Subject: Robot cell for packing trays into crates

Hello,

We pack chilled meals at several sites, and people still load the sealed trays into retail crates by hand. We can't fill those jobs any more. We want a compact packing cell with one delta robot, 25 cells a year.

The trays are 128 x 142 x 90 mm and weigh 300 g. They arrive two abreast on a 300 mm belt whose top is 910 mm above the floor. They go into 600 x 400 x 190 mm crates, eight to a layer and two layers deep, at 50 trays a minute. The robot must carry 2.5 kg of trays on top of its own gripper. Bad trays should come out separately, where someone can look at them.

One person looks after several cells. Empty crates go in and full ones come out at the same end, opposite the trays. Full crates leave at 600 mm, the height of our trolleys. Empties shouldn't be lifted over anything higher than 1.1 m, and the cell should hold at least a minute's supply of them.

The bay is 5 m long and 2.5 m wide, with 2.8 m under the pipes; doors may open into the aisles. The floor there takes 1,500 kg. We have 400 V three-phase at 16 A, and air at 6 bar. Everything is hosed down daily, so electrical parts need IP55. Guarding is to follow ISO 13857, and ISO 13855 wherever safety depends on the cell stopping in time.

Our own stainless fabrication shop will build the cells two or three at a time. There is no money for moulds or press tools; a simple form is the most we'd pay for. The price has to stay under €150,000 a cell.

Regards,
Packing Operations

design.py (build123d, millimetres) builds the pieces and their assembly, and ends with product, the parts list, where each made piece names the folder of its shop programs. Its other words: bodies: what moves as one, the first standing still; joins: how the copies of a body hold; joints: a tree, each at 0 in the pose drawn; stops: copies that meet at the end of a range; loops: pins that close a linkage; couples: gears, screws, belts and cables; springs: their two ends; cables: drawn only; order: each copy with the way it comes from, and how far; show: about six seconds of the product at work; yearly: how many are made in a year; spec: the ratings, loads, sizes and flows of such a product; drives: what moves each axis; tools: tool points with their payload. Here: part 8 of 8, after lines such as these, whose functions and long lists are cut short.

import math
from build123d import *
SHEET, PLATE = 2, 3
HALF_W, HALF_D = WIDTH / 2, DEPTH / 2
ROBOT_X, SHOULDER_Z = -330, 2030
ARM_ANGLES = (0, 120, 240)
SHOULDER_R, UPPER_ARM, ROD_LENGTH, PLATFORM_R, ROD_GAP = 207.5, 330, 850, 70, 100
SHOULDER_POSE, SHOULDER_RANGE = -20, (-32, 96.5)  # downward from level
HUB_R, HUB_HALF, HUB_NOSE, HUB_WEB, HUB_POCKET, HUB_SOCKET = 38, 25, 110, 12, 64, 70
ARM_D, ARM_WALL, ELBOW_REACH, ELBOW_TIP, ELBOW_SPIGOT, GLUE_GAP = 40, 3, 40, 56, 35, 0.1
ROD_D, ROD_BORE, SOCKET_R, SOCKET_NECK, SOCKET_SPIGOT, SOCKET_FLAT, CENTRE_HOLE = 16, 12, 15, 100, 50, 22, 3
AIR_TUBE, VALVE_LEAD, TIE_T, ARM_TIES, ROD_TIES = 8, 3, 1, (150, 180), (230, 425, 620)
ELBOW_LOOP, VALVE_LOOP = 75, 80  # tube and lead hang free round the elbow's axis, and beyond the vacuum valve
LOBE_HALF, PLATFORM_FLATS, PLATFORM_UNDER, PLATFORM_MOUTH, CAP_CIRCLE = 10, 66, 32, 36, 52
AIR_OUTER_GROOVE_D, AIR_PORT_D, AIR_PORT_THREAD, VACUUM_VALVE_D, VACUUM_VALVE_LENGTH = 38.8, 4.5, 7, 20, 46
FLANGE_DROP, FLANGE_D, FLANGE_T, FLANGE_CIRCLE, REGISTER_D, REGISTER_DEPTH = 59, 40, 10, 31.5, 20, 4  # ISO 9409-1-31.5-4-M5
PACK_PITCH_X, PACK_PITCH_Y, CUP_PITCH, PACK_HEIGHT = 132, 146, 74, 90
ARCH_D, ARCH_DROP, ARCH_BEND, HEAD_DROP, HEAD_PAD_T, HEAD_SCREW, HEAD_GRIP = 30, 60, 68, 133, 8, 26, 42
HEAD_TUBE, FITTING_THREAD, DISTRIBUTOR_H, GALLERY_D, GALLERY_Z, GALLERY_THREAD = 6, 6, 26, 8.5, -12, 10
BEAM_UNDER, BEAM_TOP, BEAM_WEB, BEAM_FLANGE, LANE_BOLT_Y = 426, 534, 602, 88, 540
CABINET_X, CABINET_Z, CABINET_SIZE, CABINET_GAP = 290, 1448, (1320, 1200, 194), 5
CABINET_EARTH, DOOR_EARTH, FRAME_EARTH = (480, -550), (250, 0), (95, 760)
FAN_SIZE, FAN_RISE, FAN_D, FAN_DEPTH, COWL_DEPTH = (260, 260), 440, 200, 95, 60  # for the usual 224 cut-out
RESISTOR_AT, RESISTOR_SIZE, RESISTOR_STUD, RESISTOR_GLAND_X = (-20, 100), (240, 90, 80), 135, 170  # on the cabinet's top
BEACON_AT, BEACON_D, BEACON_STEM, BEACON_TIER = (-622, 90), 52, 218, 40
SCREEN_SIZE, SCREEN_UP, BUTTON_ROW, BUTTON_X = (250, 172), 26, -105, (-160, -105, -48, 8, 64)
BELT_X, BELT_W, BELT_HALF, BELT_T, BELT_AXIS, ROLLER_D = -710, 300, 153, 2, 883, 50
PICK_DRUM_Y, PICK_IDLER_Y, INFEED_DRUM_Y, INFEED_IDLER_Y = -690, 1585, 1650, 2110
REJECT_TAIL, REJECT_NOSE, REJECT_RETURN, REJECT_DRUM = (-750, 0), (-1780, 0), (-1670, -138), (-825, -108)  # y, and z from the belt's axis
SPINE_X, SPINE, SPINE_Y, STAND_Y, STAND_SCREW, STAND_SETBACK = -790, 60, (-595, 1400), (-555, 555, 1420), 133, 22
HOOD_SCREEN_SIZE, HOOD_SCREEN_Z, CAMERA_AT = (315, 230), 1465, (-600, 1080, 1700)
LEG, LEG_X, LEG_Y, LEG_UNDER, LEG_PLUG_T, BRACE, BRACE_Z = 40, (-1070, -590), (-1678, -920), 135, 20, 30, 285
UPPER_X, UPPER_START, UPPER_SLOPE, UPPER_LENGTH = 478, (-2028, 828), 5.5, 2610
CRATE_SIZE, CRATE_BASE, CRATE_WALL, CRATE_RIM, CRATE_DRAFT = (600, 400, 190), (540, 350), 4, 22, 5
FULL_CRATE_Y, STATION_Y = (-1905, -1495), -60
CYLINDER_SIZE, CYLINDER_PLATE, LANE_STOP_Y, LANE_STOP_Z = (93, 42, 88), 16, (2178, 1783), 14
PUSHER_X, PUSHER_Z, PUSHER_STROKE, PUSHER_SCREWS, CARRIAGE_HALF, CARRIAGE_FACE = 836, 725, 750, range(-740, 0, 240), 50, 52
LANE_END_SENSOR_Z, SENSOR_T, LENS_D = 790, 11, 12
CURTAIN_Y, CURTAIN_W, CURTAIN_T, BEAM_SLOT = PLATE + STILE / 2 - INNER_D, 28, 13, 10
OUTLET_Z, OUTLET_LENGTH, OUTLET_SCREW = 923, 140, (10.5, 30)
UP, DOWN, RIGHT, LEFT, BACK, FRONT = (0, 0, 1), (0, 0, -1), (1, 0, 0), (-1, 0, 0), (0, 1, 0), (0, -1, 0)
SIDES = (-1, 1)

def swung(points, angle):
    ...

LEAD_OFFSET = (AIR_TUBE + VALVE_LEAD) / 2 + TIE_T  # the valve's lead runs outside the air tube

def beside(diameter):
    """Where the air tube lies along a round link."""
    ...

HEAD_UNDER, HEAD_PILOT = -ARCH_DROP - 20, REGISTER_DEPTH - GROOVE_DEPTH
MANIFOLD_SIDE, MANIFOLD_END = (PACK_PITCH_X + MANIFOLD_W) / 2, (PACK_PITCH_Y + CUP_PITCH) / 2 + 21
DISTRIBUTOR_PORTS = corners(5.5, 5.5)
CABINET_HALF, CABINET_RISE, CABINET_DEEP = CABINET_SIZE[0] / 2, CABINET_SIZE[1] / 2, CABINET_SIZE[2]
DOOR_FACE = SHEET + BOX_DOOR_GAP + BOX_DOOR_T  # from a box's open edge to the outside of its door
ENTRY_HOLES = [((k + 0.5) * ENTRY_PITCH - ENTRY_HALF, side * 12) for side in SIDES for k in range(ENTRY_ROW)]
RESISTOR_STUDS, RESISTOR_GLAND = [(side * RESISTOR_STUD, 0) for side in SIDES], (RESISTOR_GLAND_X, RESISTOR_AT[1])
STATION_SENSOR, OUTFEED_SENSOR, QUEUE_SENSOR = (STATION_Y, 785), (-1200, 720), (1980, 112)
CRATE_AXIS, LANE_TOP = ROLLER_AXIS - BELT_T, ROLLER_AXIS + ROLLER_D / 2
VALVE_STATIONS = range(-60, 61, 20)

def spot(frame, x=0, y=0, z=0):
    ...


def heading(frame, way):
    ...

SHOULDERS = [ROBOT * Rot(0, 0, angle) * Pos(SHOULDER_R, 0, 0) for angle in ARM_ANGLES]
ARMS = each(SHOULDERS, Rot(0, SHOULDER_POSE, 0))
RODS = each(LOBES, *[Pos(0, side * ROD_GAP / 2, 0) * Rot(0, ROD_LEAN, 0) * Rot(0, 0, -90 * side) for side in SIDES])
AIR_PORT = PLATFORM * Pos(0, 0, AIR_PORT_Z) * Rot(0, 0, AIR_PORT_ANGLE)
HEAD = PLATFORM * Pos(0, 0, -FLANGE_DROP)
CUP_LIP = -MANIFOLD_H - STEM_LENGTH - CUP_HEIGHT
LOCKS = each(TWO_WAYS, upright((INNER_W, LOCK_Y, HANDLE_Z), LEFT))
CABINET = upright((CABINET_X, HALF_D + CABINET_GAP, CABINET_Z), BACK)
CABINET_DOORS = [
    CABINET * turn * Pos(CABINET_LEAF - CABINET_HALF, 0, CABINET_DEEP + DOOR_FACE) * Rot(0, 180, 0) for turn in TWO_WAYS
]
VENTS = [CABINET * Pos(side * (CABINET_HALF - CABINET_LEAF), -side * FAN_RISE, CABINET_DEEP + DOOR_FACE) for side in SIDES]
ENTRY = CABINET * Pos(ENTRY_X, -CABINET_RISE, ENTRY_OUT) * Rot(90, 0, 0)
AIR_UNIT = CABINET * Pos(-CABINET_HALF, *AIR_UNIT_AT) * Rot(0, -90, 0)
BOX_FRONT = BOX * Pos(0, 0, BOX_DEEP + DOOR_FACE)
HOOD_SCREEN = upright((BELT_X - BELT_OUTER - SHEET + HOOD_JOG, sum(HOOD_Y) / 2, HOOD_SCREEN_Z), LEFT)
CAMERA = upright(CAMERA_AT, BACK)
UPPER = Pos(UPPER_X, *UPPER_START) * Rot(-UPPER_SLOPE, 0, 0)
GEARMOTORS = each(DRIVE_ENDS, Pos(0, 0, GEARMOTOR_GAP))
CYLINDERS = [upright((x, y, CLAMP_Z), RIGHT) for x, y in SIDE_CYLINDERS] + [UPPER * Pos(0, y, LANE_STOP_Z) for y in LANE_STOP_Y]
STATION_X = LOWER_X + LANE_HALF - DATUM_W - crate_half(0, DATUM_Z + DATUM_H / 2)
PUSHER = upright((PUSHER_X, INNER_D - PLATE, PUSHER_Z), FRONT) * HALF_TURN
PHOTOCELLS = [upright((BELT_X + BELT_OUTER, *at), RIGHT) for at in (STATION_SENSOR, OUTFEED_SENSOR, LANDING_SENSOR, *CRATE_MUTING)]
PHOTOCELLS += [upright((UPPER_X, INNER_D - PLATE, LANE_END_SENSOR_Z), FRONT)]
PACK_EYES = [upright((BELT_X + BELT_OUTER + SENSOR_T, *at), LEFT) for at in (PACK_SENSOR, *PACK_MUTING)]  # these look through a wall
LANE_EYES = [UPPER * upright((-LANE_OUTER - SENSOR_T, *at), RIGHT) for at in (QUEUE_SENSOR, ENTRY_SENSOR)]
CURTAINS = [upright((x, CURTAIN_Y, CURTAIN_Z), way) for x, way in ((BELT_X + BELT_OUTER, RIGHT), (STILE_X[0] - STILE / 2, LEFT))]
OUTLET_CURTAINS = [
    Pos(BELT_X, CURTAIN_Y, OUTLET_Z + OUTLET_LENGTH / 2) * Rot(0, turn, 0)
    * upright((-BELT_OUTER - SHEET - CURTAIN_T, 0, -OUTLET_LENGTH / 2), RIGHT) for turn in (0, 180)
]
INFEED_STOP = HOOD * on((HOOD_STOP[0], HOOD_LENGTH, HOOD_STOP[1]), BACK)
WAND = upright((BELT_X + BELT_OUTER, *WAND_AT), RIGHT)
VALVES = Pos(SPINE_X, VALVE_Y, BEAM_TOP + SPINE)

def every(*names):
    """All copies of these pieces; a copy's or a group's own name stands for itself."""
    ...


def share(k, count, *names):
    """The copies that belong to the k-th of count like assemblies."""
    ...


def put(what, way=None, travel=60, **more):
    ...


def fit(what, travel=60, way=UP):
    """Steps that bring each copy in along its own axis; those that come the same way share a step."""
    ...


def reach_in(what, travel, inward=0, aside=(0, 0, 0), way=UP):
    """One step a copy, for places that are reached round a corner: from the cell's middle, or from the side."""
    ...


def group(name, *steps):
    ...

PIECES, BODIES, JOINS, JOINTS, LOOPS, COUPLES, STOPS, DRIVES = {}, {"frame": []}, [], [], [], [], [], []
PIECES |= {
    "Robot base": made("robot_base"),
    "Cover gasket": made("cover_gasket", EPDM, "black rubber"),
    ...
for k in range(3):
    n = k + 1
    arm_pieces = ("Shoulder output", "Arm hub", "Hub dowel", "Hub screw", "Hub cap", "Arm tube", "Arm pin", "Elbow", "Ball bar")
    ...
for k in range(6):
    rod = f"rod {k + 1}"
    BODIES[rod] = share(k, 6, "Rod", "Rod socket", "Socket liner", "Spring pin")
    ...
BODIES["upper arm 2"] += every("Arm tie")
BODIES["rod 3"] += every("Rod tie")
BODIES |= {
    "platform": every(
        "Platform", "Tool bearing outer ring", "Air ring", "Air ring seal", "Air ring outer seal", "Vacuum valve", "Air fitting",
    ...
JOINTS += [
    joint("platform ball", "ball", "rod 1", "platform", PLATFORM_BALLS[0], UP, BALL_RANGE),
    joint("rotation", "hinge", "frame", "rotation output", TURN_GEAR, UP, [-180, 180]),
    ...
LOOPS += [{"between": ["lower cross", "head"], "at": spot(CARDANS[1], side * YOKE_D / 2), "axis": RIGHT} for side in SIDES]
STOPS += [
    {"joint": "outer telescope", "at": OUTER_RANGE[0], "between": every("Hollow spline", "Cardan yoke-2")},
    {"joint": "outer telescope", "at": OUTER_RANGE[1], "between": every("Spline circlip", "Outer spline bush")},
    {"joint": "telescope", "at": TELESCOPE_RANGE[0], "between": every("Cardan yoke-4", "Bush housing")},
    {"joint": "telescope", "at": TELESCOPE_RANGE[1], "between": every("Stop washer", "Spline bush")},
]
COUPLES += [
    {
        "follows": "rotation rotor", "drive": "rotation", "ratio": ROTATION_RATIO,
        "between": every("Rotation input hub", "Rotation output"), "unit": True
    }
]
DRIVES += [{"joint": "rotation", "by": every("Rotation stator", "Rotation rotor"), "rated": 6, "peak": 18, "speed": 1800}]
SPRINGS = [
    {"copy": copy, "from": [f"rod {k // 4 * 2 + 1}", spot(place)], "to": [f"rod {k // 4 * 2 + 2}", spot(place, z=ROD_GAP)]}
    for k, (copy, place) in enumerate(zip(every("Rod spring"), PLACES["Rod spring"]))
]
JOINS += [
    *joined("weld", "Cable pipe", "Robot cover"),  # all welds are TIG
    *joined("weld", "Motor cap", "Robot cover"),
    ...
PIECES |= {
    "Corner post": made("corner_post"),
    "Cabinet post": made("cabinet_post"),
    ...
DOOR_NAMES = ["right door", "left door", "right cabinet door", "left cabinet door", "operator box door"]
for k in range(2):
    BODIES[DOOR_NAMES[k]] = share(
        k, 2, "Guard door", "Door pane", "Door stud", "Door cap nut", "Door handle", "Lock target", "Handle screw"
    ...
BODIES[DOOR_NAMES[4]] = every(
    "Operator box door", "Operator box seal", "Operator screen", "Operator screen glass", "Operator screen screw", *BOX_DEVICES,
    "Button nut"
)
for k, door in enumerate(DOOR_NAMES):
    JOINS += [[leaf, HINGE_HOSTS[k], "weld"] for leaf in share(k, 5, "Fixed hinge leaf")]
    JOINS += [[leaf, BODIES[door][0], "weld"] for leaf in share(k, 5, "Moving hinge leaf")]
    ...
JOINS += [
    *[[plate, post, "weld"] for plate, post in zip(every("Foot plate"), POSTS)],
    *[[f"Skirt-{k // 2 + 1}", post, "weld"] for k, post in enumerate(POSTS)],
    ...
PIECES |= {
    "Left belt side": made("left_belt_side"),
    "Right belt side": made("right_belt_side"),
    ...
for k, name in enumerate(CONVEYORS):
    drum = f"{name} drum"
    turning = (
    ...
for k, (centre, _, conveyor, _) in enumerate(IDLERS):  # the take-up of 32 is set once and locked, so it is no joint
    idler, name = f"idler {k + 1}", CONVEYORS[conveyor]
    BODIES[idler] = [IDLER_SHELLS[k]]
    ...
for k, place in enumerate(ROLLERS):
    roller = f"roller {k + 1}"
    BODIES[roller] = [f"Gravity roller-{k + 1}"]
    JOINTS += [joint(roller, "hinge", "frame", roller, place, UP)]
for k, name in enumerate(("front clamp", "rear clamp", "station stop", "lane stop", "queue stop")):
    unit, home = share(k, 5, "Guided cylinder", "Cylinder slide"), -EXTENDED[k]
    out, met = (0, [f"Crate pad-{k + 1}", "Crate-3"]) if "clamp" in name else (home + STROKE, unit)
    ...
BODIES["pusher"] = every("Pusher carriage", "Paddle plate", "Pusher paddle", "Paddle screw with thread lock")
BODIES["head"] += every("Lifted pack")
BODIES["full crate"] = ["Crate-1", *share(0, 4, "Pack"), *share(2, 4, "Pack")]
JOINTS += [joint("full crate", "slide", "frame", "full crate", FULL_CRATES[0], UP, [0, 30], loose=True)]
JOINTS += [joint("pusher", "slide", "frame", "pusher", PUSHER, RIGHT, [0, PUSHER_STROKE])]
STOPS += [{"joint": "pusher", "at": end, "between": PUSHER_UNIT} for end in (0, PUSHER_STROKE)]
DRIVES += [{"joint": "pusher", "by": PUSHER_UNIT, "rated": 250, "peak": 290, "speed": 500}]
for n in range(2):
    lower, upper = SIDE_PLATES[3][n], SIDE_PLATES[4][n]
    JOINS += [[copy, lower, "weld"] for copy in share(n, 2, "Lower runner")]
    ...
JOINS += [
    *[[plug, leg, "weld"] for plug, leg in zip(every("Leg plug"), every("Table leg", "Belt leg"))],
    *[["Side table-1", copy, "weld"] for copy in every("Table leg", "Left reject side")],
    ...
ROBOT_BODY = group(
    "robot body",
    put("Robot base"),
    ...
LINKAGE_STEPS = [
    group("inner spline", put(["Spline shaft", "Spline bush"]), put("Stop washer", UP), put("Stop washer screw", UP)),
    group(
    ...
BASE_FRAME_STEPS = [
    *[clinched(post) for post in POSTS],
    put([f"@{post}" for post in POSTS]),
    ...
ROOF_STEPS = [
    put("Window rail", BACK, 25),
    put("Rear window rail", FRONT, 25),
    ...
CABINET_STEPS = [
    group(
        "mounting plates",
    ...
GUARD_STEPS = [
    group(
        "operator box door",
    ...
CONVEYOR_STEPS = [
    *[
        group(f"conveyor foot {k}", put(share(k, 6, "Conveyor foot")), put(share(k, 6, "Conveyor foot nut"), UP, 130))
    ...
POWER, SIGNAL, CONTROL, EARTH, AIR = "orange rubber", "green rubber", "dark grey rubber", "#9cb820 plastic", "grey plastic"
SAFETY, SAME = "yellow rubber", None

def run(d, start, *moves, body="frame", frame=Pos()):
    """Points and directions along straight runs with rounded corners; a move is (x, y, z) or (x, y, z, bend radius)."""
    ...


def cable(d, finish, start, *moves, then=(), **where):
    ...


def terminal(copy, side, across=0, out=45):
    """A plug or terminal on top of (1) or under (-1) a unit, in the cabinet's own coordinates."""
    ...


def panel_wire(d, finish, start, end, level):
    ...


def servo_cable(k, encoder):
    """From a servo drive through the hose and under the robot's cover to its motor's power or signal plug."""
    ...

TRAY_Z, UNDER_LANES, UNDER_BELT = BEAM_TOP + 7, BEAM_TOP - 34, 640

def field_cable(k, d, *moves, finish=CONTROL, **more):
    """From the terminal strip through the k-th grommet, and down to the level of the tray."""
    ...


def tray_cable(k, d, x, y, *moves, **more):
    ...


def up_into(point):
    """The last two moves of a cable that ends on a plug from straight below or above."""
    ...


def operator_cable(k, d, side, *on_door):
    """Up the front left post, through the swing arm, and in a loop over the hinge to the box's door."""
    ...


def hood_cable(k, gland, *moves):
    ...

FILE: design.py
def lane_sensor_cable(k, x, y, sensor):
    """Under the lower lane, and up the outside of the upper one."""
    plug = spot(sensor, 0, -10, SENSOR_T / 2)
    return tray_cable(k, 4, x, y, (SAME, SAME, UNDER_LANES), (plug[0], SAME, SAME), *up_into(plug))


def belt_sensor_cable(k, x, y, sensor, **more):
    plug = spot(sensor, 0, -10, SENSOR_T / 2)
    return tray_cable(k, 4, x, y, (-650, SAME, 590), (SAME, SAME, 740), (plug[0], SAME, SAME), *up_into(plug), **more)


def outlet_cable(k, x, level, bar):
    """Under the pick belt, and up beside it."""
    plug = spot(bar, CURTAIN_W / 2, OUTLET_LENGTH / 2, CURTAIN_T / 2)
    return tray_cable(k, 5, x, -480, (SAME, SAME, level), (plug[0], SAME, SAME), (SAME, SAME, plug[2]), plug, finish=SAFETY)


def curtain_cable(k, x, y, plug):
    """Under the lanes, and forward over the front cross beam."""
    across = [(SAME, SAME, UNDER_LANES), (plug[0], SAME, SAME), (SAME, SAME, BEAM_TOP + 30)]
    return tray_cable(k, 5, x, y, *across, *up_into(plug), finish=SAFETY)


def cylinder_line(k, port):
    """From the valve block to a cylinder: ports 0 and 1 are its air lines, 2 the lead of its end switches."""
    start = spot(VALVES, 30, VALVE_STATIONS[k] + (-6, 6, 0)[port], (14, 24, 34)[port])
    if k < 3:
        end = spot(CYLINDERS[(1, 0, 2)[k]], 0, CYLINDER_SIZE[1] / 2, (-76, -14, -45)[port])
        moves = [(end[0], SAME, SAME), (SAME, SAME, 690 + 10 * k), *up_into(end)]
    elif k < 5:
        end = spot(CYLINDERS[7 - k], -CYLINDER_SIZE[0] / 2, 0, (-76, -14, -45)[port])
        moves = [(-612 + 10 * port, SAME, SAME), (SAME, SAME, UNDER_LANES - 10 - 8 * port), (300, SAME, SAME)]
        moves += [(end[0] - 30 - 10 * port, end[1], SAME), (SAME, SAME, end[2]), end]
    else:
        end = spot(PUSHER, PUSHER_STROKE + CARRIAGE_HALF + 25, (12, -12, 0)[port], 8 + 8 * port)
        moves = [(-612 + 10 * port, SAME, SAME), (SAME, end[1], SAME), (SAME, SAME, end[2]), end]
    return cable(3, CONTROL, start, *moves) if port == 2 else cable(6, AIR, start, *moves)


def platform_line(d, finish, aside, *last):
    """Up the rear left post, in along the second shoulder's axis, and out along its arm and a rod to the vacuum valve."""
    rise = [
        (-860, SAME, SAME), (SAME, 570 - aside, SAME), (-965, SAME, SAME), (SAME, SAME, SHOULDER_Z + aside), (-500, SAME, SAME),
        (-420, 400, SAME), (-260, SAME, SAME)
    ]
    shoulder = [spot(SHOULDERS[1], 0, y, aside) for y in (-160, -110)]
    arm = run(
        AIR_TUBE, (0, -70 - aside, aside), (0, -HUB_HALF - 8 - aside, SAME), (100, SAME, 0), (135, beside(ARM_D) - aside, 0),
        (ARM_TIES[1] + 5, SAME, 0), body="upper arm 2", frame=ARMS[1]
    )
    elbow = [["upper arm 2", spot(ARMS[1], UPPER_ARM, -ELBOW_LOOP - aside), heading(ARMS[1], DOWN)]]
    x = beside(ROD_D) - aside
    rod = run(
        AIR_TUBE, (x - 12, 0, ROD_TIES[2] + 60), (x, 0, ROD_TIES[2] + 12), (SAME, SAME, ROD_TIES[0] - 5), body="rod 3", frame=RODS[2]
    )
    platform = run(d, *last, body="platform", frame=AIR_PORT * Pos(PLATFORM_FLATS / 2, 0, 0))
    return cable(d, finish, spot(VALVES, -30, VALVE_STATIONS[6], 24 + aside), *rise, *shoulder, then=arm + elbow + rod + platform)


def head_tube(x, y):
    """From an outlet of the distributor to the manifold's inlet in that quarter of the head."""
    inlet = math.copysign(PACK_PITCH_X - MANIFOLD_SIDE - 9, x), math.copysign(PACK_PITCH_Y / 2, y), GALLERY_Z - HEAD_DROP
    start = x, y, HEAD_UNDER - DISTRIBUTOR_H + 12
    return cable(HEAD_TUBE, AIR, start, (SAME, SAME, inlet[2]), (SAME, inlet[1], SAME), inlet, body="head", frame=HEAD)


def door_earth_strap(k):
    """In a loop that is long enough for the door's whole swing."""
    side = SIDES[k]
    start = terminal(f"Terminal strip-{2 - k}", 1, 204 * side)
    door = run(4, (DOOR_EARTH[0], -60 * side, 12), (SAME, -3 * side, SAME), body=DOOR_NAMES[k + 2], frame=CABINET_DOORS[k])
    return cable(4, EARTH, start, (SAME, -240, SAME), (590 * side, SAME, 150), (SAME, 60, SAME), frame=CABINET, then=door)


def fan_cable():
    """In a loop over the left door's hinge, beside its earth strap."""
    door = run(4, (230, 230, -12), (SAME, 0, -50), (FAN_D / 2 + PLATE, SAME, SAME), body=DOOR_NAMES[3], frame=VENTS[1])
    start = terminal("Terminal strip-1", 1, 190)
    return cable(4, CONTROL, start, (SAME, -120, SAME), (600, SAME, 160), (SAME, -150, SAME), frame=CABINET, then=door)


DRIVES_IN_A_ROW = every("Servo drive", "Inverter")
DRIVES_IN_A_ROW[4:] = DRIVES_IN_A_ROW[:3:-1]
ISOLATOR_BACK, MAINS_ENTRY = CABINET_HALF - DOOR_FACE, spot(CABINET.inverse() * ENTRY, *ENTRY_HOLES[-1])
FILTER_IN = terminal("Mains filter-1", -1, -18, 100)
DRIVE_FEED, BRAKE_FEED = terminal("Servo drive-1", -1, 16, 68), terminal("Servo drive-1", -1, 18, 145)
MAINS_D = 10  # 4 x 2.5 mm2
PANEL_WIRING = [
    cable(
        12, "black rubber", (MAINS_ENTRY[0], 6 - CABINET_Z, 400), (SAME, SAME, MAINS_ENTRY[2]), (SAME, -400, SAME),
        (580, -200, SAME), (SAME, 146, SAME), (ISOLATOR_BACK, SAME, 110), frame=CABINET
    ),
    cable(MAINS_D, CONTROL, (ISOLATOR_BACK, 156, 110), (FILTER_IN[0], SAME, FILTER_IN[2]), FILTER_IN, frame=CABINET),
    cable(
        4, EARTH, terminal("Terminal strip-1", -1, -60, 40), (SAME, CABINET_EARTH[1], SAME), (420, SAME, 12),
        (CABINET_EARTH[0] - 3, SAME, SAME), frame=CABINET
    ),
    cable(
        4, EARTH, (MAINS_ENTRY[0], -515, MAINS_ENTRY[2] - 6), (SAME, SAME, 12), (SAME, CABINET_EARTH[1], SAME),
        (CABINET_EARTH[0] + 3, SAME, SAME), frame=CABINET
    ),
    *[door_earth_strap(k) for k in range(2)],
    *[
        panel_wire(MAINS_D, CONTROL, terminal("Mains filter-1", -1, 18, out), terminal(copy, 1, 0, out), 110)
        for copy, out in (("Drive breaker-1", 75), ("Supply breaker-1", 55))
    ],
    panel_wire(MAINS_D, CONTROL, terminal("Drive breaker-1", -1, 0, 65), terminal("Contactor-1", -1, 0, 65), -85),
    panel_wire(6, CONTROL, terminal("Supply breaker-1", -1), terminal("Power supply-1", -1, 18), -105),
    panel_wire(6, CONTROL, terminal("Power supply-1", 1, -18), terminal("Fuse module-1", 1), 90),
    panel_wire(MAINS_D, CONTROL, terminal("Contactor-1", 1, 10, 50), terminal("Contactor-2", 1, -10, 50), 90),
    cable(
        MAINS_D, CONTROL, terminal("Contactor-2", -1, 0, 40), (SAME, -85, SAME), (SAME, SAME, 120), (SAME, 100, SAME),
        (DRIVE_FEED[0], SAME, DRIVE_FEED[2]), DRIVE_FEED, frame=CABINET
    ),
    *[  # from drive to drive: 400 V, 24 V, safe torque off and EtherCAT
        panel_wire(d, finish, terminal(a, -1, -across, leaving), terminal(b, -1, across, arriving), 180)
        for a, b in zip(DRIVES_IN_A_ROW, DRIVES_IN_A_ROW[1:])
        for d, finish, across, leaving, arriving in (
            (MAINS_D, CONTROL, 16, 30, 68), (4, CONTROL, 18, 80, 80), (5, SAFETY, 18, 90, 90), (5, SIGNAL, 18, 100, 100)
        )
    ],
    panel_wire(5, SAFETY, terminal("Safety controller-1", 1, 25, 55), terminal("Inverter-1", -1, -18, 55), 115),
    *[  # the servo drives share one DC link
        panel_wire(8, CONTROL, terminal(a, 1, -14, 47), terminal(b, 1, 14, 47), 460)
        for a, b in zip(every("Servo drive"), every("Servo drive")[1:])
    ],
    panel_wire(5, SIGNAL, terminal("Machine controller-1", 1, 0, 70), terminal("Inverter-1", -1, -18, 70), 130),
    panel_wire(5, SIGNAL, terminal("Machine controller-1", 1, -50), terminal("Remote IO-1", 1, 40), 80),
    panel_wire(5, SIGNAL, terminal("Machine controller-1", 1, 50), terminal("Safety controller-1", 1, -20), 80),
    cable(
        8, CONTROL, terminal("Servo drive-3", 1, -18, 36), (SAME, 490, SAME), (RESISTOR_GLAND[0], SAME, RESISTOR_GLAND[1]),
        (SAME, CABINET_RISE + 55, SAME), (RESISTOR_AT[0] + RESISTOR_SIZE[0] / 2, SAME, SAME), frame=CABINET
    ),

    fan_cable(),
    *[
        panel_wire(
            4, CONTROL, terminal("Safety controller-1", 1, 10 * k, 33), terminal(f"Contactor-{k + 1}", 1, -14, 33), 85 - 10 * k
        )
        for k in range(2)
    ],
    *[
        panel_wire(4, CONTROL, terminal("Fuse module-1", -1, 8 * k - 12), terminal(copy, -1, 25), -90 - 8 * k)
        for k, copy in enumerate(every("Safety controller", "Machine controller", "Remote IO"))
    ],
    cable(
        4, CONTROL, terminal("Fuse module-1", -1, 12), (SAME, -80, SAME), (SAME, SAME, BRAKE_FEED[2]), (SAME, 150, SAME),
        (BRAKE_FEED[0], SAME, SAME), BRAKE_FEED, frame=CABINET
    ),
    *[
        cable(10, CONTROL, terminal(copy, -1, -10, 36), (SAME, terminal("Terminal strip-2", 1)[1], SAME), frame=CABINET)
        for copy in every("Safety controller", "Machine controller", "Remote IO")
    ],
    *[
        cable(
            8, POWER, terminal(copy, -1, -18, 110), (SAME, 120, SAME), (SAME, 70, 122), (SAME, -140, SAME), (SAME, -230, 48),
            (SAME, terminal("Terminal strip-2", 1)[1], SAME), frame=CABINET
        )
        for copy in every("Inverter")
    ],
    panel_wire(14, CONTROL, terminal("Terminal strip-1", -1, -180, 40), terminal("Terminal strip-2", -1, 180, 40), -400),
    cable(
        5, CONTROL, (BEACON_AT[0], CABINET_RISE + BEACON_STEM, BEACON_AT[1]), (SAME, 100, SAME), (-500, SAME, 45),
        terminal("Remote IO-1", 1, -40), frame=CABINET
    ),
]
MOTOR_PLUGS = [
    spot(frame, *plug) for frame, plug in zip(GEARMOTORS, ((0, -268, 121), (82, -268, 45), (0, -268, 121), (-42, -178, 118)))
]
LOCK_PLUGS, WAND_PLUG = [spot(lock, 0, -42, 30) for lock in LOCKS], spot(WAND, -12, -12, 5.5)
PACK_EYE_PLUG, LANE_END_PLUG = spot(PACK_EYES[0], -17, 0, 5.5), spot(PHOTOCELLS[5], -17, 0, 5.5)
CURTAIN_PLUGS = [spot(CURTAINS[0], y=30), spot(CURTAINS[1], z=CURTAIN_T / 2)]
FIELD_WIRING = [
    tray_cable(0, 5, -580, 611, (900, SAME, SAME), *up_into(LOCK_PLUGS[0])),
    lane_sensor_cable(1, -595, 470, LANE_EYES[0]),
    belt_sensor_cable(2, -638, 150, PHOTOCELLS[0]),
    tray_cable(
        3, 4, -650, -680, (SAME, SAME, UNDER_BELT), (SAME, OUTFEED_SENSOR[0], SAME), *up_into(spot(PHOTOCELLS[1], 0, -10, 5.5))
    ),
    tray_cable(
        4, 4, -660, -680, (SAME, SAME, UNDER_BELT), (SAME, LEG_Y[0] + LEG, SAME), (WAND_PLUG[0], SAME, SAME), *up_into(WAND_PLUG)
    ),
    tray_cable(
        5, 8, -672, -680, (SAME, SAME, UNDER_BELT), (SAME, -1420, SAME), (MOTOR_PLUGS[3][0], SAME, MOTOR_PLUGS[3][2]),
        MOTOR_PLUGS[3]
    ),
    tray_cable(6, 8, -686, REJECT_DRUM[0], (SAME, SAME, 360), *up_into(MOTOR_PLUGS[2])),
    tray_cable(7, 8, -700, PICK_DRUM_Y, (SAME, SAME, 470), *up_into(MOTOR_PLUGS[0])),
    operator_cable(8, 7, -1, (SAME, -75, SAME), (60, SAME, SAME), (SAME, SCREEN_UP - SCREEN_SIZE[1] / 2 + 19, SAME)),
    operator_cable(9, 6, 1, (SAME, BUTTON_ROW, -50), (BUTTON_X[4], SAME, SAME), (SAME, SAME, -DOOR_FACE)),
    *[
        cable(
            4, CONTROL, (a + 6, BUTTON_ROW, -DOOR_FACE), (SAME, SAME, -40), (b - 6, SAME, SAME), (SAME, SAME, -DOOR_FACE),
            body="operator box door", frame=BOX_FRONT
        )
        for a, b in zip(BUTTON_X, BUTTON_X[1:])
    ],
    tray_cable(10, 5, -733, -460, (SAME, SAME, 620), (-900, SAME, SAME), *up_into(LOCK_PLUGS[1])),
    tray_cable(11, 8, -741, 500, (SAME, SAME, 622), (SPINE_X, 480, SAME), spot(VALVES, 0, 76, 28)),
    tray_cable(
        12, 8, -750, 1220, (SAME, SAME, 620), (MOTOR_PLUGS[1][0], SAME, SAME), (SAME, SAME, MOTOR_PLUGS[1][2]), MOTOR_PLUGS[1]
    ),
    hood_cable(13, 0, (SAME, 1200, SAME), (CAMERA_AT[0], SAME, CAMERA_AT[2]), spot(CAMERA, z=50)),
    hood_cable(14, 1, (SAME, 1230, SAME), (SAME, SAME, HOOD_SCREEN_Z), (spot(HOOD_SCREEN, z=-38)[0], SAME, SAME)),
    field_cable(15, 5, (800, SAME, SAME), (965, 640, SAME), (SAME, SAME, spot(AIR_UNIT, y=-25)[2]), spot(AIR_UNIT, -45, -25, 15)),
    field_cable(16, 4, (760, SAME, SAME), *up_into((HALF_W - FRAME_EARTH[0], HALF_D + 10, FRAME_EARTH[1] - 3)), finish=EARTH),
    hood_cable(17, 2, (SAME, 1225, SAME), (spot(INFEED_STOP)[0], SAME, spot(INFEED_STOP)[2]), spot(INFEED_STOP, z=-DOOR_FACE)),
    tray_cable(
        18, 4, -644, 940, (SAME, SAME, 740), (PACK_EYE_PLUG[0], SAME, SAME), (SAME, PACK_EYE_PLUG[1] + 30, SAME),
        (SAME, SAME, PACK_EYE_PLUG[2]), PACK_EYE_PLUG
    ),
    belt_sensor_cable(19, -655, 460, PHOTOCELLS[2]),
    lane_sensor_cable(20, -602, 460, LANE_EYES[1]),
    tray_cable(21, 4, -621, LANE_END_PLUG[1], (SAME, SAME, 690), (-480, SAME, SAME), (SAME, SAME, LANE_END_PLUG[2]), LANE_END_PLUG),
    tray_cable(22, 5, -633, -470, (SAME, SAME, CURTAIN_PLUGS[0][2]), (SAME, CURTAIN_Y, SAME), CURTAIN_PLUGS[0], finish=SAFETY),
    curtain_cable(23, -566, -490, CURTAIN_PLUGS[1]),
    outlet_cable(24, -707, 620, OUTLET_CURTAINS[0]),
    outlet_cable(25, -666, 740, OUTLET_CURTAINS[1]),
    field_cable(26, 5, (810, SAME, SAME), (955, 640, SAME), (SAME, SAME, spot(AIR_UNIT, y=25)[2]), spot(AIR_UNIT, -45, 25, 5), finish=SAFETY),
    *[
        belt_sensor_cable(27 + n, x, y, sensor, finish=SAFETY)
        for n, (x, y, sensor) in enumerate(zip((-644, -655, -679, -693), (-370, -512, -410, -496), PHOTOCELLS[3:5] + PACK_EYES[1:]))
    ],
]
AIR_LINES = [
    cable(
        10, AIR, spot(AIR_UNIT, -45, 0, 32), (SAME, 640, SAME), (SAME, SAME, 580), (-735, 680, SAME), (SAME, 200, SAME),
        (SPINE_X, SAME, 622), spot(VALVES, 0, -76, 28)
    ),
    *[cylinder_line(k, port) for k in range(6) for port in range(3)],
    platform_line(AIR_TUBE, AIR, 0, (VACUUM_VALVE_LENGTH + VALVE_LOOP, 0, 50), (SAME, 0, 0), (VACUUM_VALVE_LENGTH + 9, 0, 0)),
    platform_line(
        VALVE_LEAD, CONTROL, LEAD_OFFSET, (VACUUM_VALVE_LENGTH + VALVE_LOOP - LEAD_OFFSET, 0, 50), (SAME, 0, 30),
        (VACUUM_VALVE_LENGTH - 14, 0, SAME), (SAME, 0, VACUUM_VALVE_D / 2)
    ),
    *[head_tube(x, y) for x, y in DISTRIBUTOR_PORTS],
]


# ---------------------------------------------------------------- a cycle of work
def head_at(x, y, pack_z, turn=0):
    """The four axes that bring the head over (x, y), with the packs' undersides at pack_z."""
    drop = SHOULDER_Z - (pack_z + PACK_HEIGHT - CUP_LIP + HEAD_DROP + FLANGE_DROP)
    axes = {"rotation": turn}
    for k, angle in enumerate(ARM_ANGLES):
        (out, across), = swung([(x - ROBOT_X, y)], -angle)
        out += PLATFORM_R - SHOULDER_R
        span = math.hypot(out, drop)
        spread_angle = math.acos((UPPER_ARM**2 + span**2 + across**2 - ROD_LENGTH**2) / (2 * UPPER_ARM * span))
        axes[f"shoulder {k + 1}"] = round(math.degrees(math.atan2(drop, out) - spread_angle) - SHOULDER_POSE, 2)
    return axes


PICK_Z, CARRY_Z, PLACE_Z = BELT_AXIS + ROLLER_D / 2 + BELT_T + 1, 1000, BEAM_TOP + LANE_TOP + CRATE_WALL + 1
SHOW = [
    {"move": {**head_at(BELT_X, 0, CARRY_Z, 90), "infeed drum": 720, "pick drum": 720, "reject drum": 720}, "seconds": 1},
    {"move": head_at(BELT_X, 0, PICK_Z + 40, 90), "seconds": 0.3, "steady": True},
    {"move": head_at(BELT_X, 0, PICK_Z, 90), "seconds": 0.3},
    *[{"move": head_at(BELT_X, 0, z, 90), "seconds": 0.2, "steady": True} for z in (PICK_Z + 40, CARRY_Z)],
    {"move": head_at(STATION_X, STATION_Y, CARRY_Z, 180), "seconds": 1},
    *[
        {"move": head_at(STATION_X, STATION_Y, PLACE_Z + above, 180), "seconds": 0.2, "steady": True}
        for above in (290, 200, 120, 55, 15, 0)
    ],
    {"move": {"pusher": PUSHER_STROKE}, "seconds": 1.5},
]


product = {
    "name": "Delta robot crate packing cell",
    "yearly": 25,
    "pieces": PIECES,
    "bodies": BODIES,
    "joins": JOINS,
    "joints": JOINTS,
    "loops": LOOPS,
    "couples": COUPLES,
    "stops": STOPS,
    "drives": DRIVES,
    "springs": SPRINGS,
    "tools": [{"on": "Head hub-1", "at": spot(HEAD, z=HEAD_UNDER), "payload_kg": 2.5}],  # packs, on top of the head
    "order": [
        *BASE_FRAME_STEPS,
        *CONVEYOR_STEPS,
        *ROOF_STEPS,
        ROBOT_BODY,
        put("@robot body", DOWN, 300),
        put("Robot washer", UP),
        put("Robot bolt", UP),
        *LINKAGE_STEPS,
        *CABINET_STEPS,
        group("roof guard", put("Roof pane"), put("Elbow dome", UP), *fit("Dome washer"), *fit("Dome screw"), *fit("Dome cap nut")),
        put("@roof guard", UP, 120),
        *fit("Roof washer"),
        *fit("Roof screw"),
        put("Lifted pack", path=[[0, 0, -10], [-1000, 0, 0]]),
        *GUARD_STEPS,
        put("Crate-3", path=[[0, 0, 70], [0, -2400, 0]]),
        *reach_in(every("Crate")[:2], 400),
        put(every("Crate")[3:], heading(UPPER, FRONT), UPPER_LENGTH),
        put(share(0, 2, "Pack"), UP, 200),
        put(share(1, 2, "Pack"), UP, 200),
    ],
    # Supply rails
    #   400 V three-phase, 16 A: mains cable, isolator, filter, two breakers; earth to studs on the cabinet, its doors and the frame
    #   400 V drive rail, 11 A: drive breaker of 16 A, both safety contactors in series, then from drive to drive, all in 4 x 2.5 mm2
    #   DC link, 565 to 780 V: shared by the four servo drives in 2 x 2.5 mm2; drive 3 switches the braking resistor, 8 kW peak,
    #     which stands outside on the cabinet's top; its 8 mm cable, with earth and the cut-out's pair, goes through a gland
    #   24 V, 11 A: power supply on the 4 A breaker, then four fused channels of 4 A
    #     1: servo drive 1 and on through all drives, for the brakes 1.2 A and the drives' logic 2 A
    #     3: machine controller, screens and camera 3 A; 4: remote IO, valves, sensors and the cabinet's fan 2 A
    #   Air, 6 bar: filter regulator with dump valve, 10 mm tube to the valve block, 8 mm tube to the vacuum valve on the platform,
    #     then through the tool shaft and four 6 mm tubes to the manifolds; the 16 ejectors take 210 l/min
    #     the cylinders' throttles, and the check valves that keep the stops up when the air is dumped, aren't drawn
    # Drivers and inputs
    #   Shoulder motors 1 to 3 (2.9 A, 8.7 A peak) and their brakes: servo drives 1 to 3, orange 8 mm cables 4 x 1 + 2 x 0.5 mm2
    #   Rotation motor: servo drive 4, orange 8 mm cable; the four encoders: their own drives, green 6 mm cables
    #   Pick, infeed, reject and crate motors with their encoders: inverters 1 to 4, 8 mm hybrid cables from the terminal strip
    #     the pick belt steps on by one pack pitch for each pack that leaves the infeed, and so forms the row for the head
    #     the pusher goes only with a crate at the lane's end and none on the landing
    #   Seven valves (two clamps, three stops, pusher, air to the robot): remote IO, 8 mm cable 25 x 0.14 mm2
    #   Vacuum valve and the cylinders' end switches: 3 mm leads to the valve block, and on in its cable
    #   Three push buttons, the resistor's cut-out and both locks' magnet signals: remote IO, which has 25 inputs and 14 outputs in use
    #   Both emergency stops and the reset button (6 mm cables), both guard locks and both light curtains (5 mm cables):
    #     safety controller, which opens both contactors, takes all eight drives' torque off through the yellow chain,
    #     so dropping the brakes, and switches the dump valve by its own yellow cable
    #     the beams are muted to the load's height only, once both of a pair see it, the inner one first, with its belt running;
    #     the mute ends when the beams are clear again, or after 4 s
    #   Camera and both screens: machine controller, 24 V and Ethernet in 6 and 7 mm cables
    #   Filter fan: 24 V from the terminal strip, 4 mm cable; it blows 120 m3/h in under the servo drives and out over the inverters,
    #     which with the walls keeps 430 W of losses to 8 K over the hall
    "cables": [*[servo_cable(k, encoder) for k in range(4) for encoder in (0, 1)], *PANEL_WIRING, *FIELD_WIRING, *AIR_LINES],
    "show": SHOW,
    "spec": {
        "grams": 950000,
        "size": [2200, 4255, 2440],
        "volts": 400,
        "watts": 5000,
        "ip": 55,
    },
}
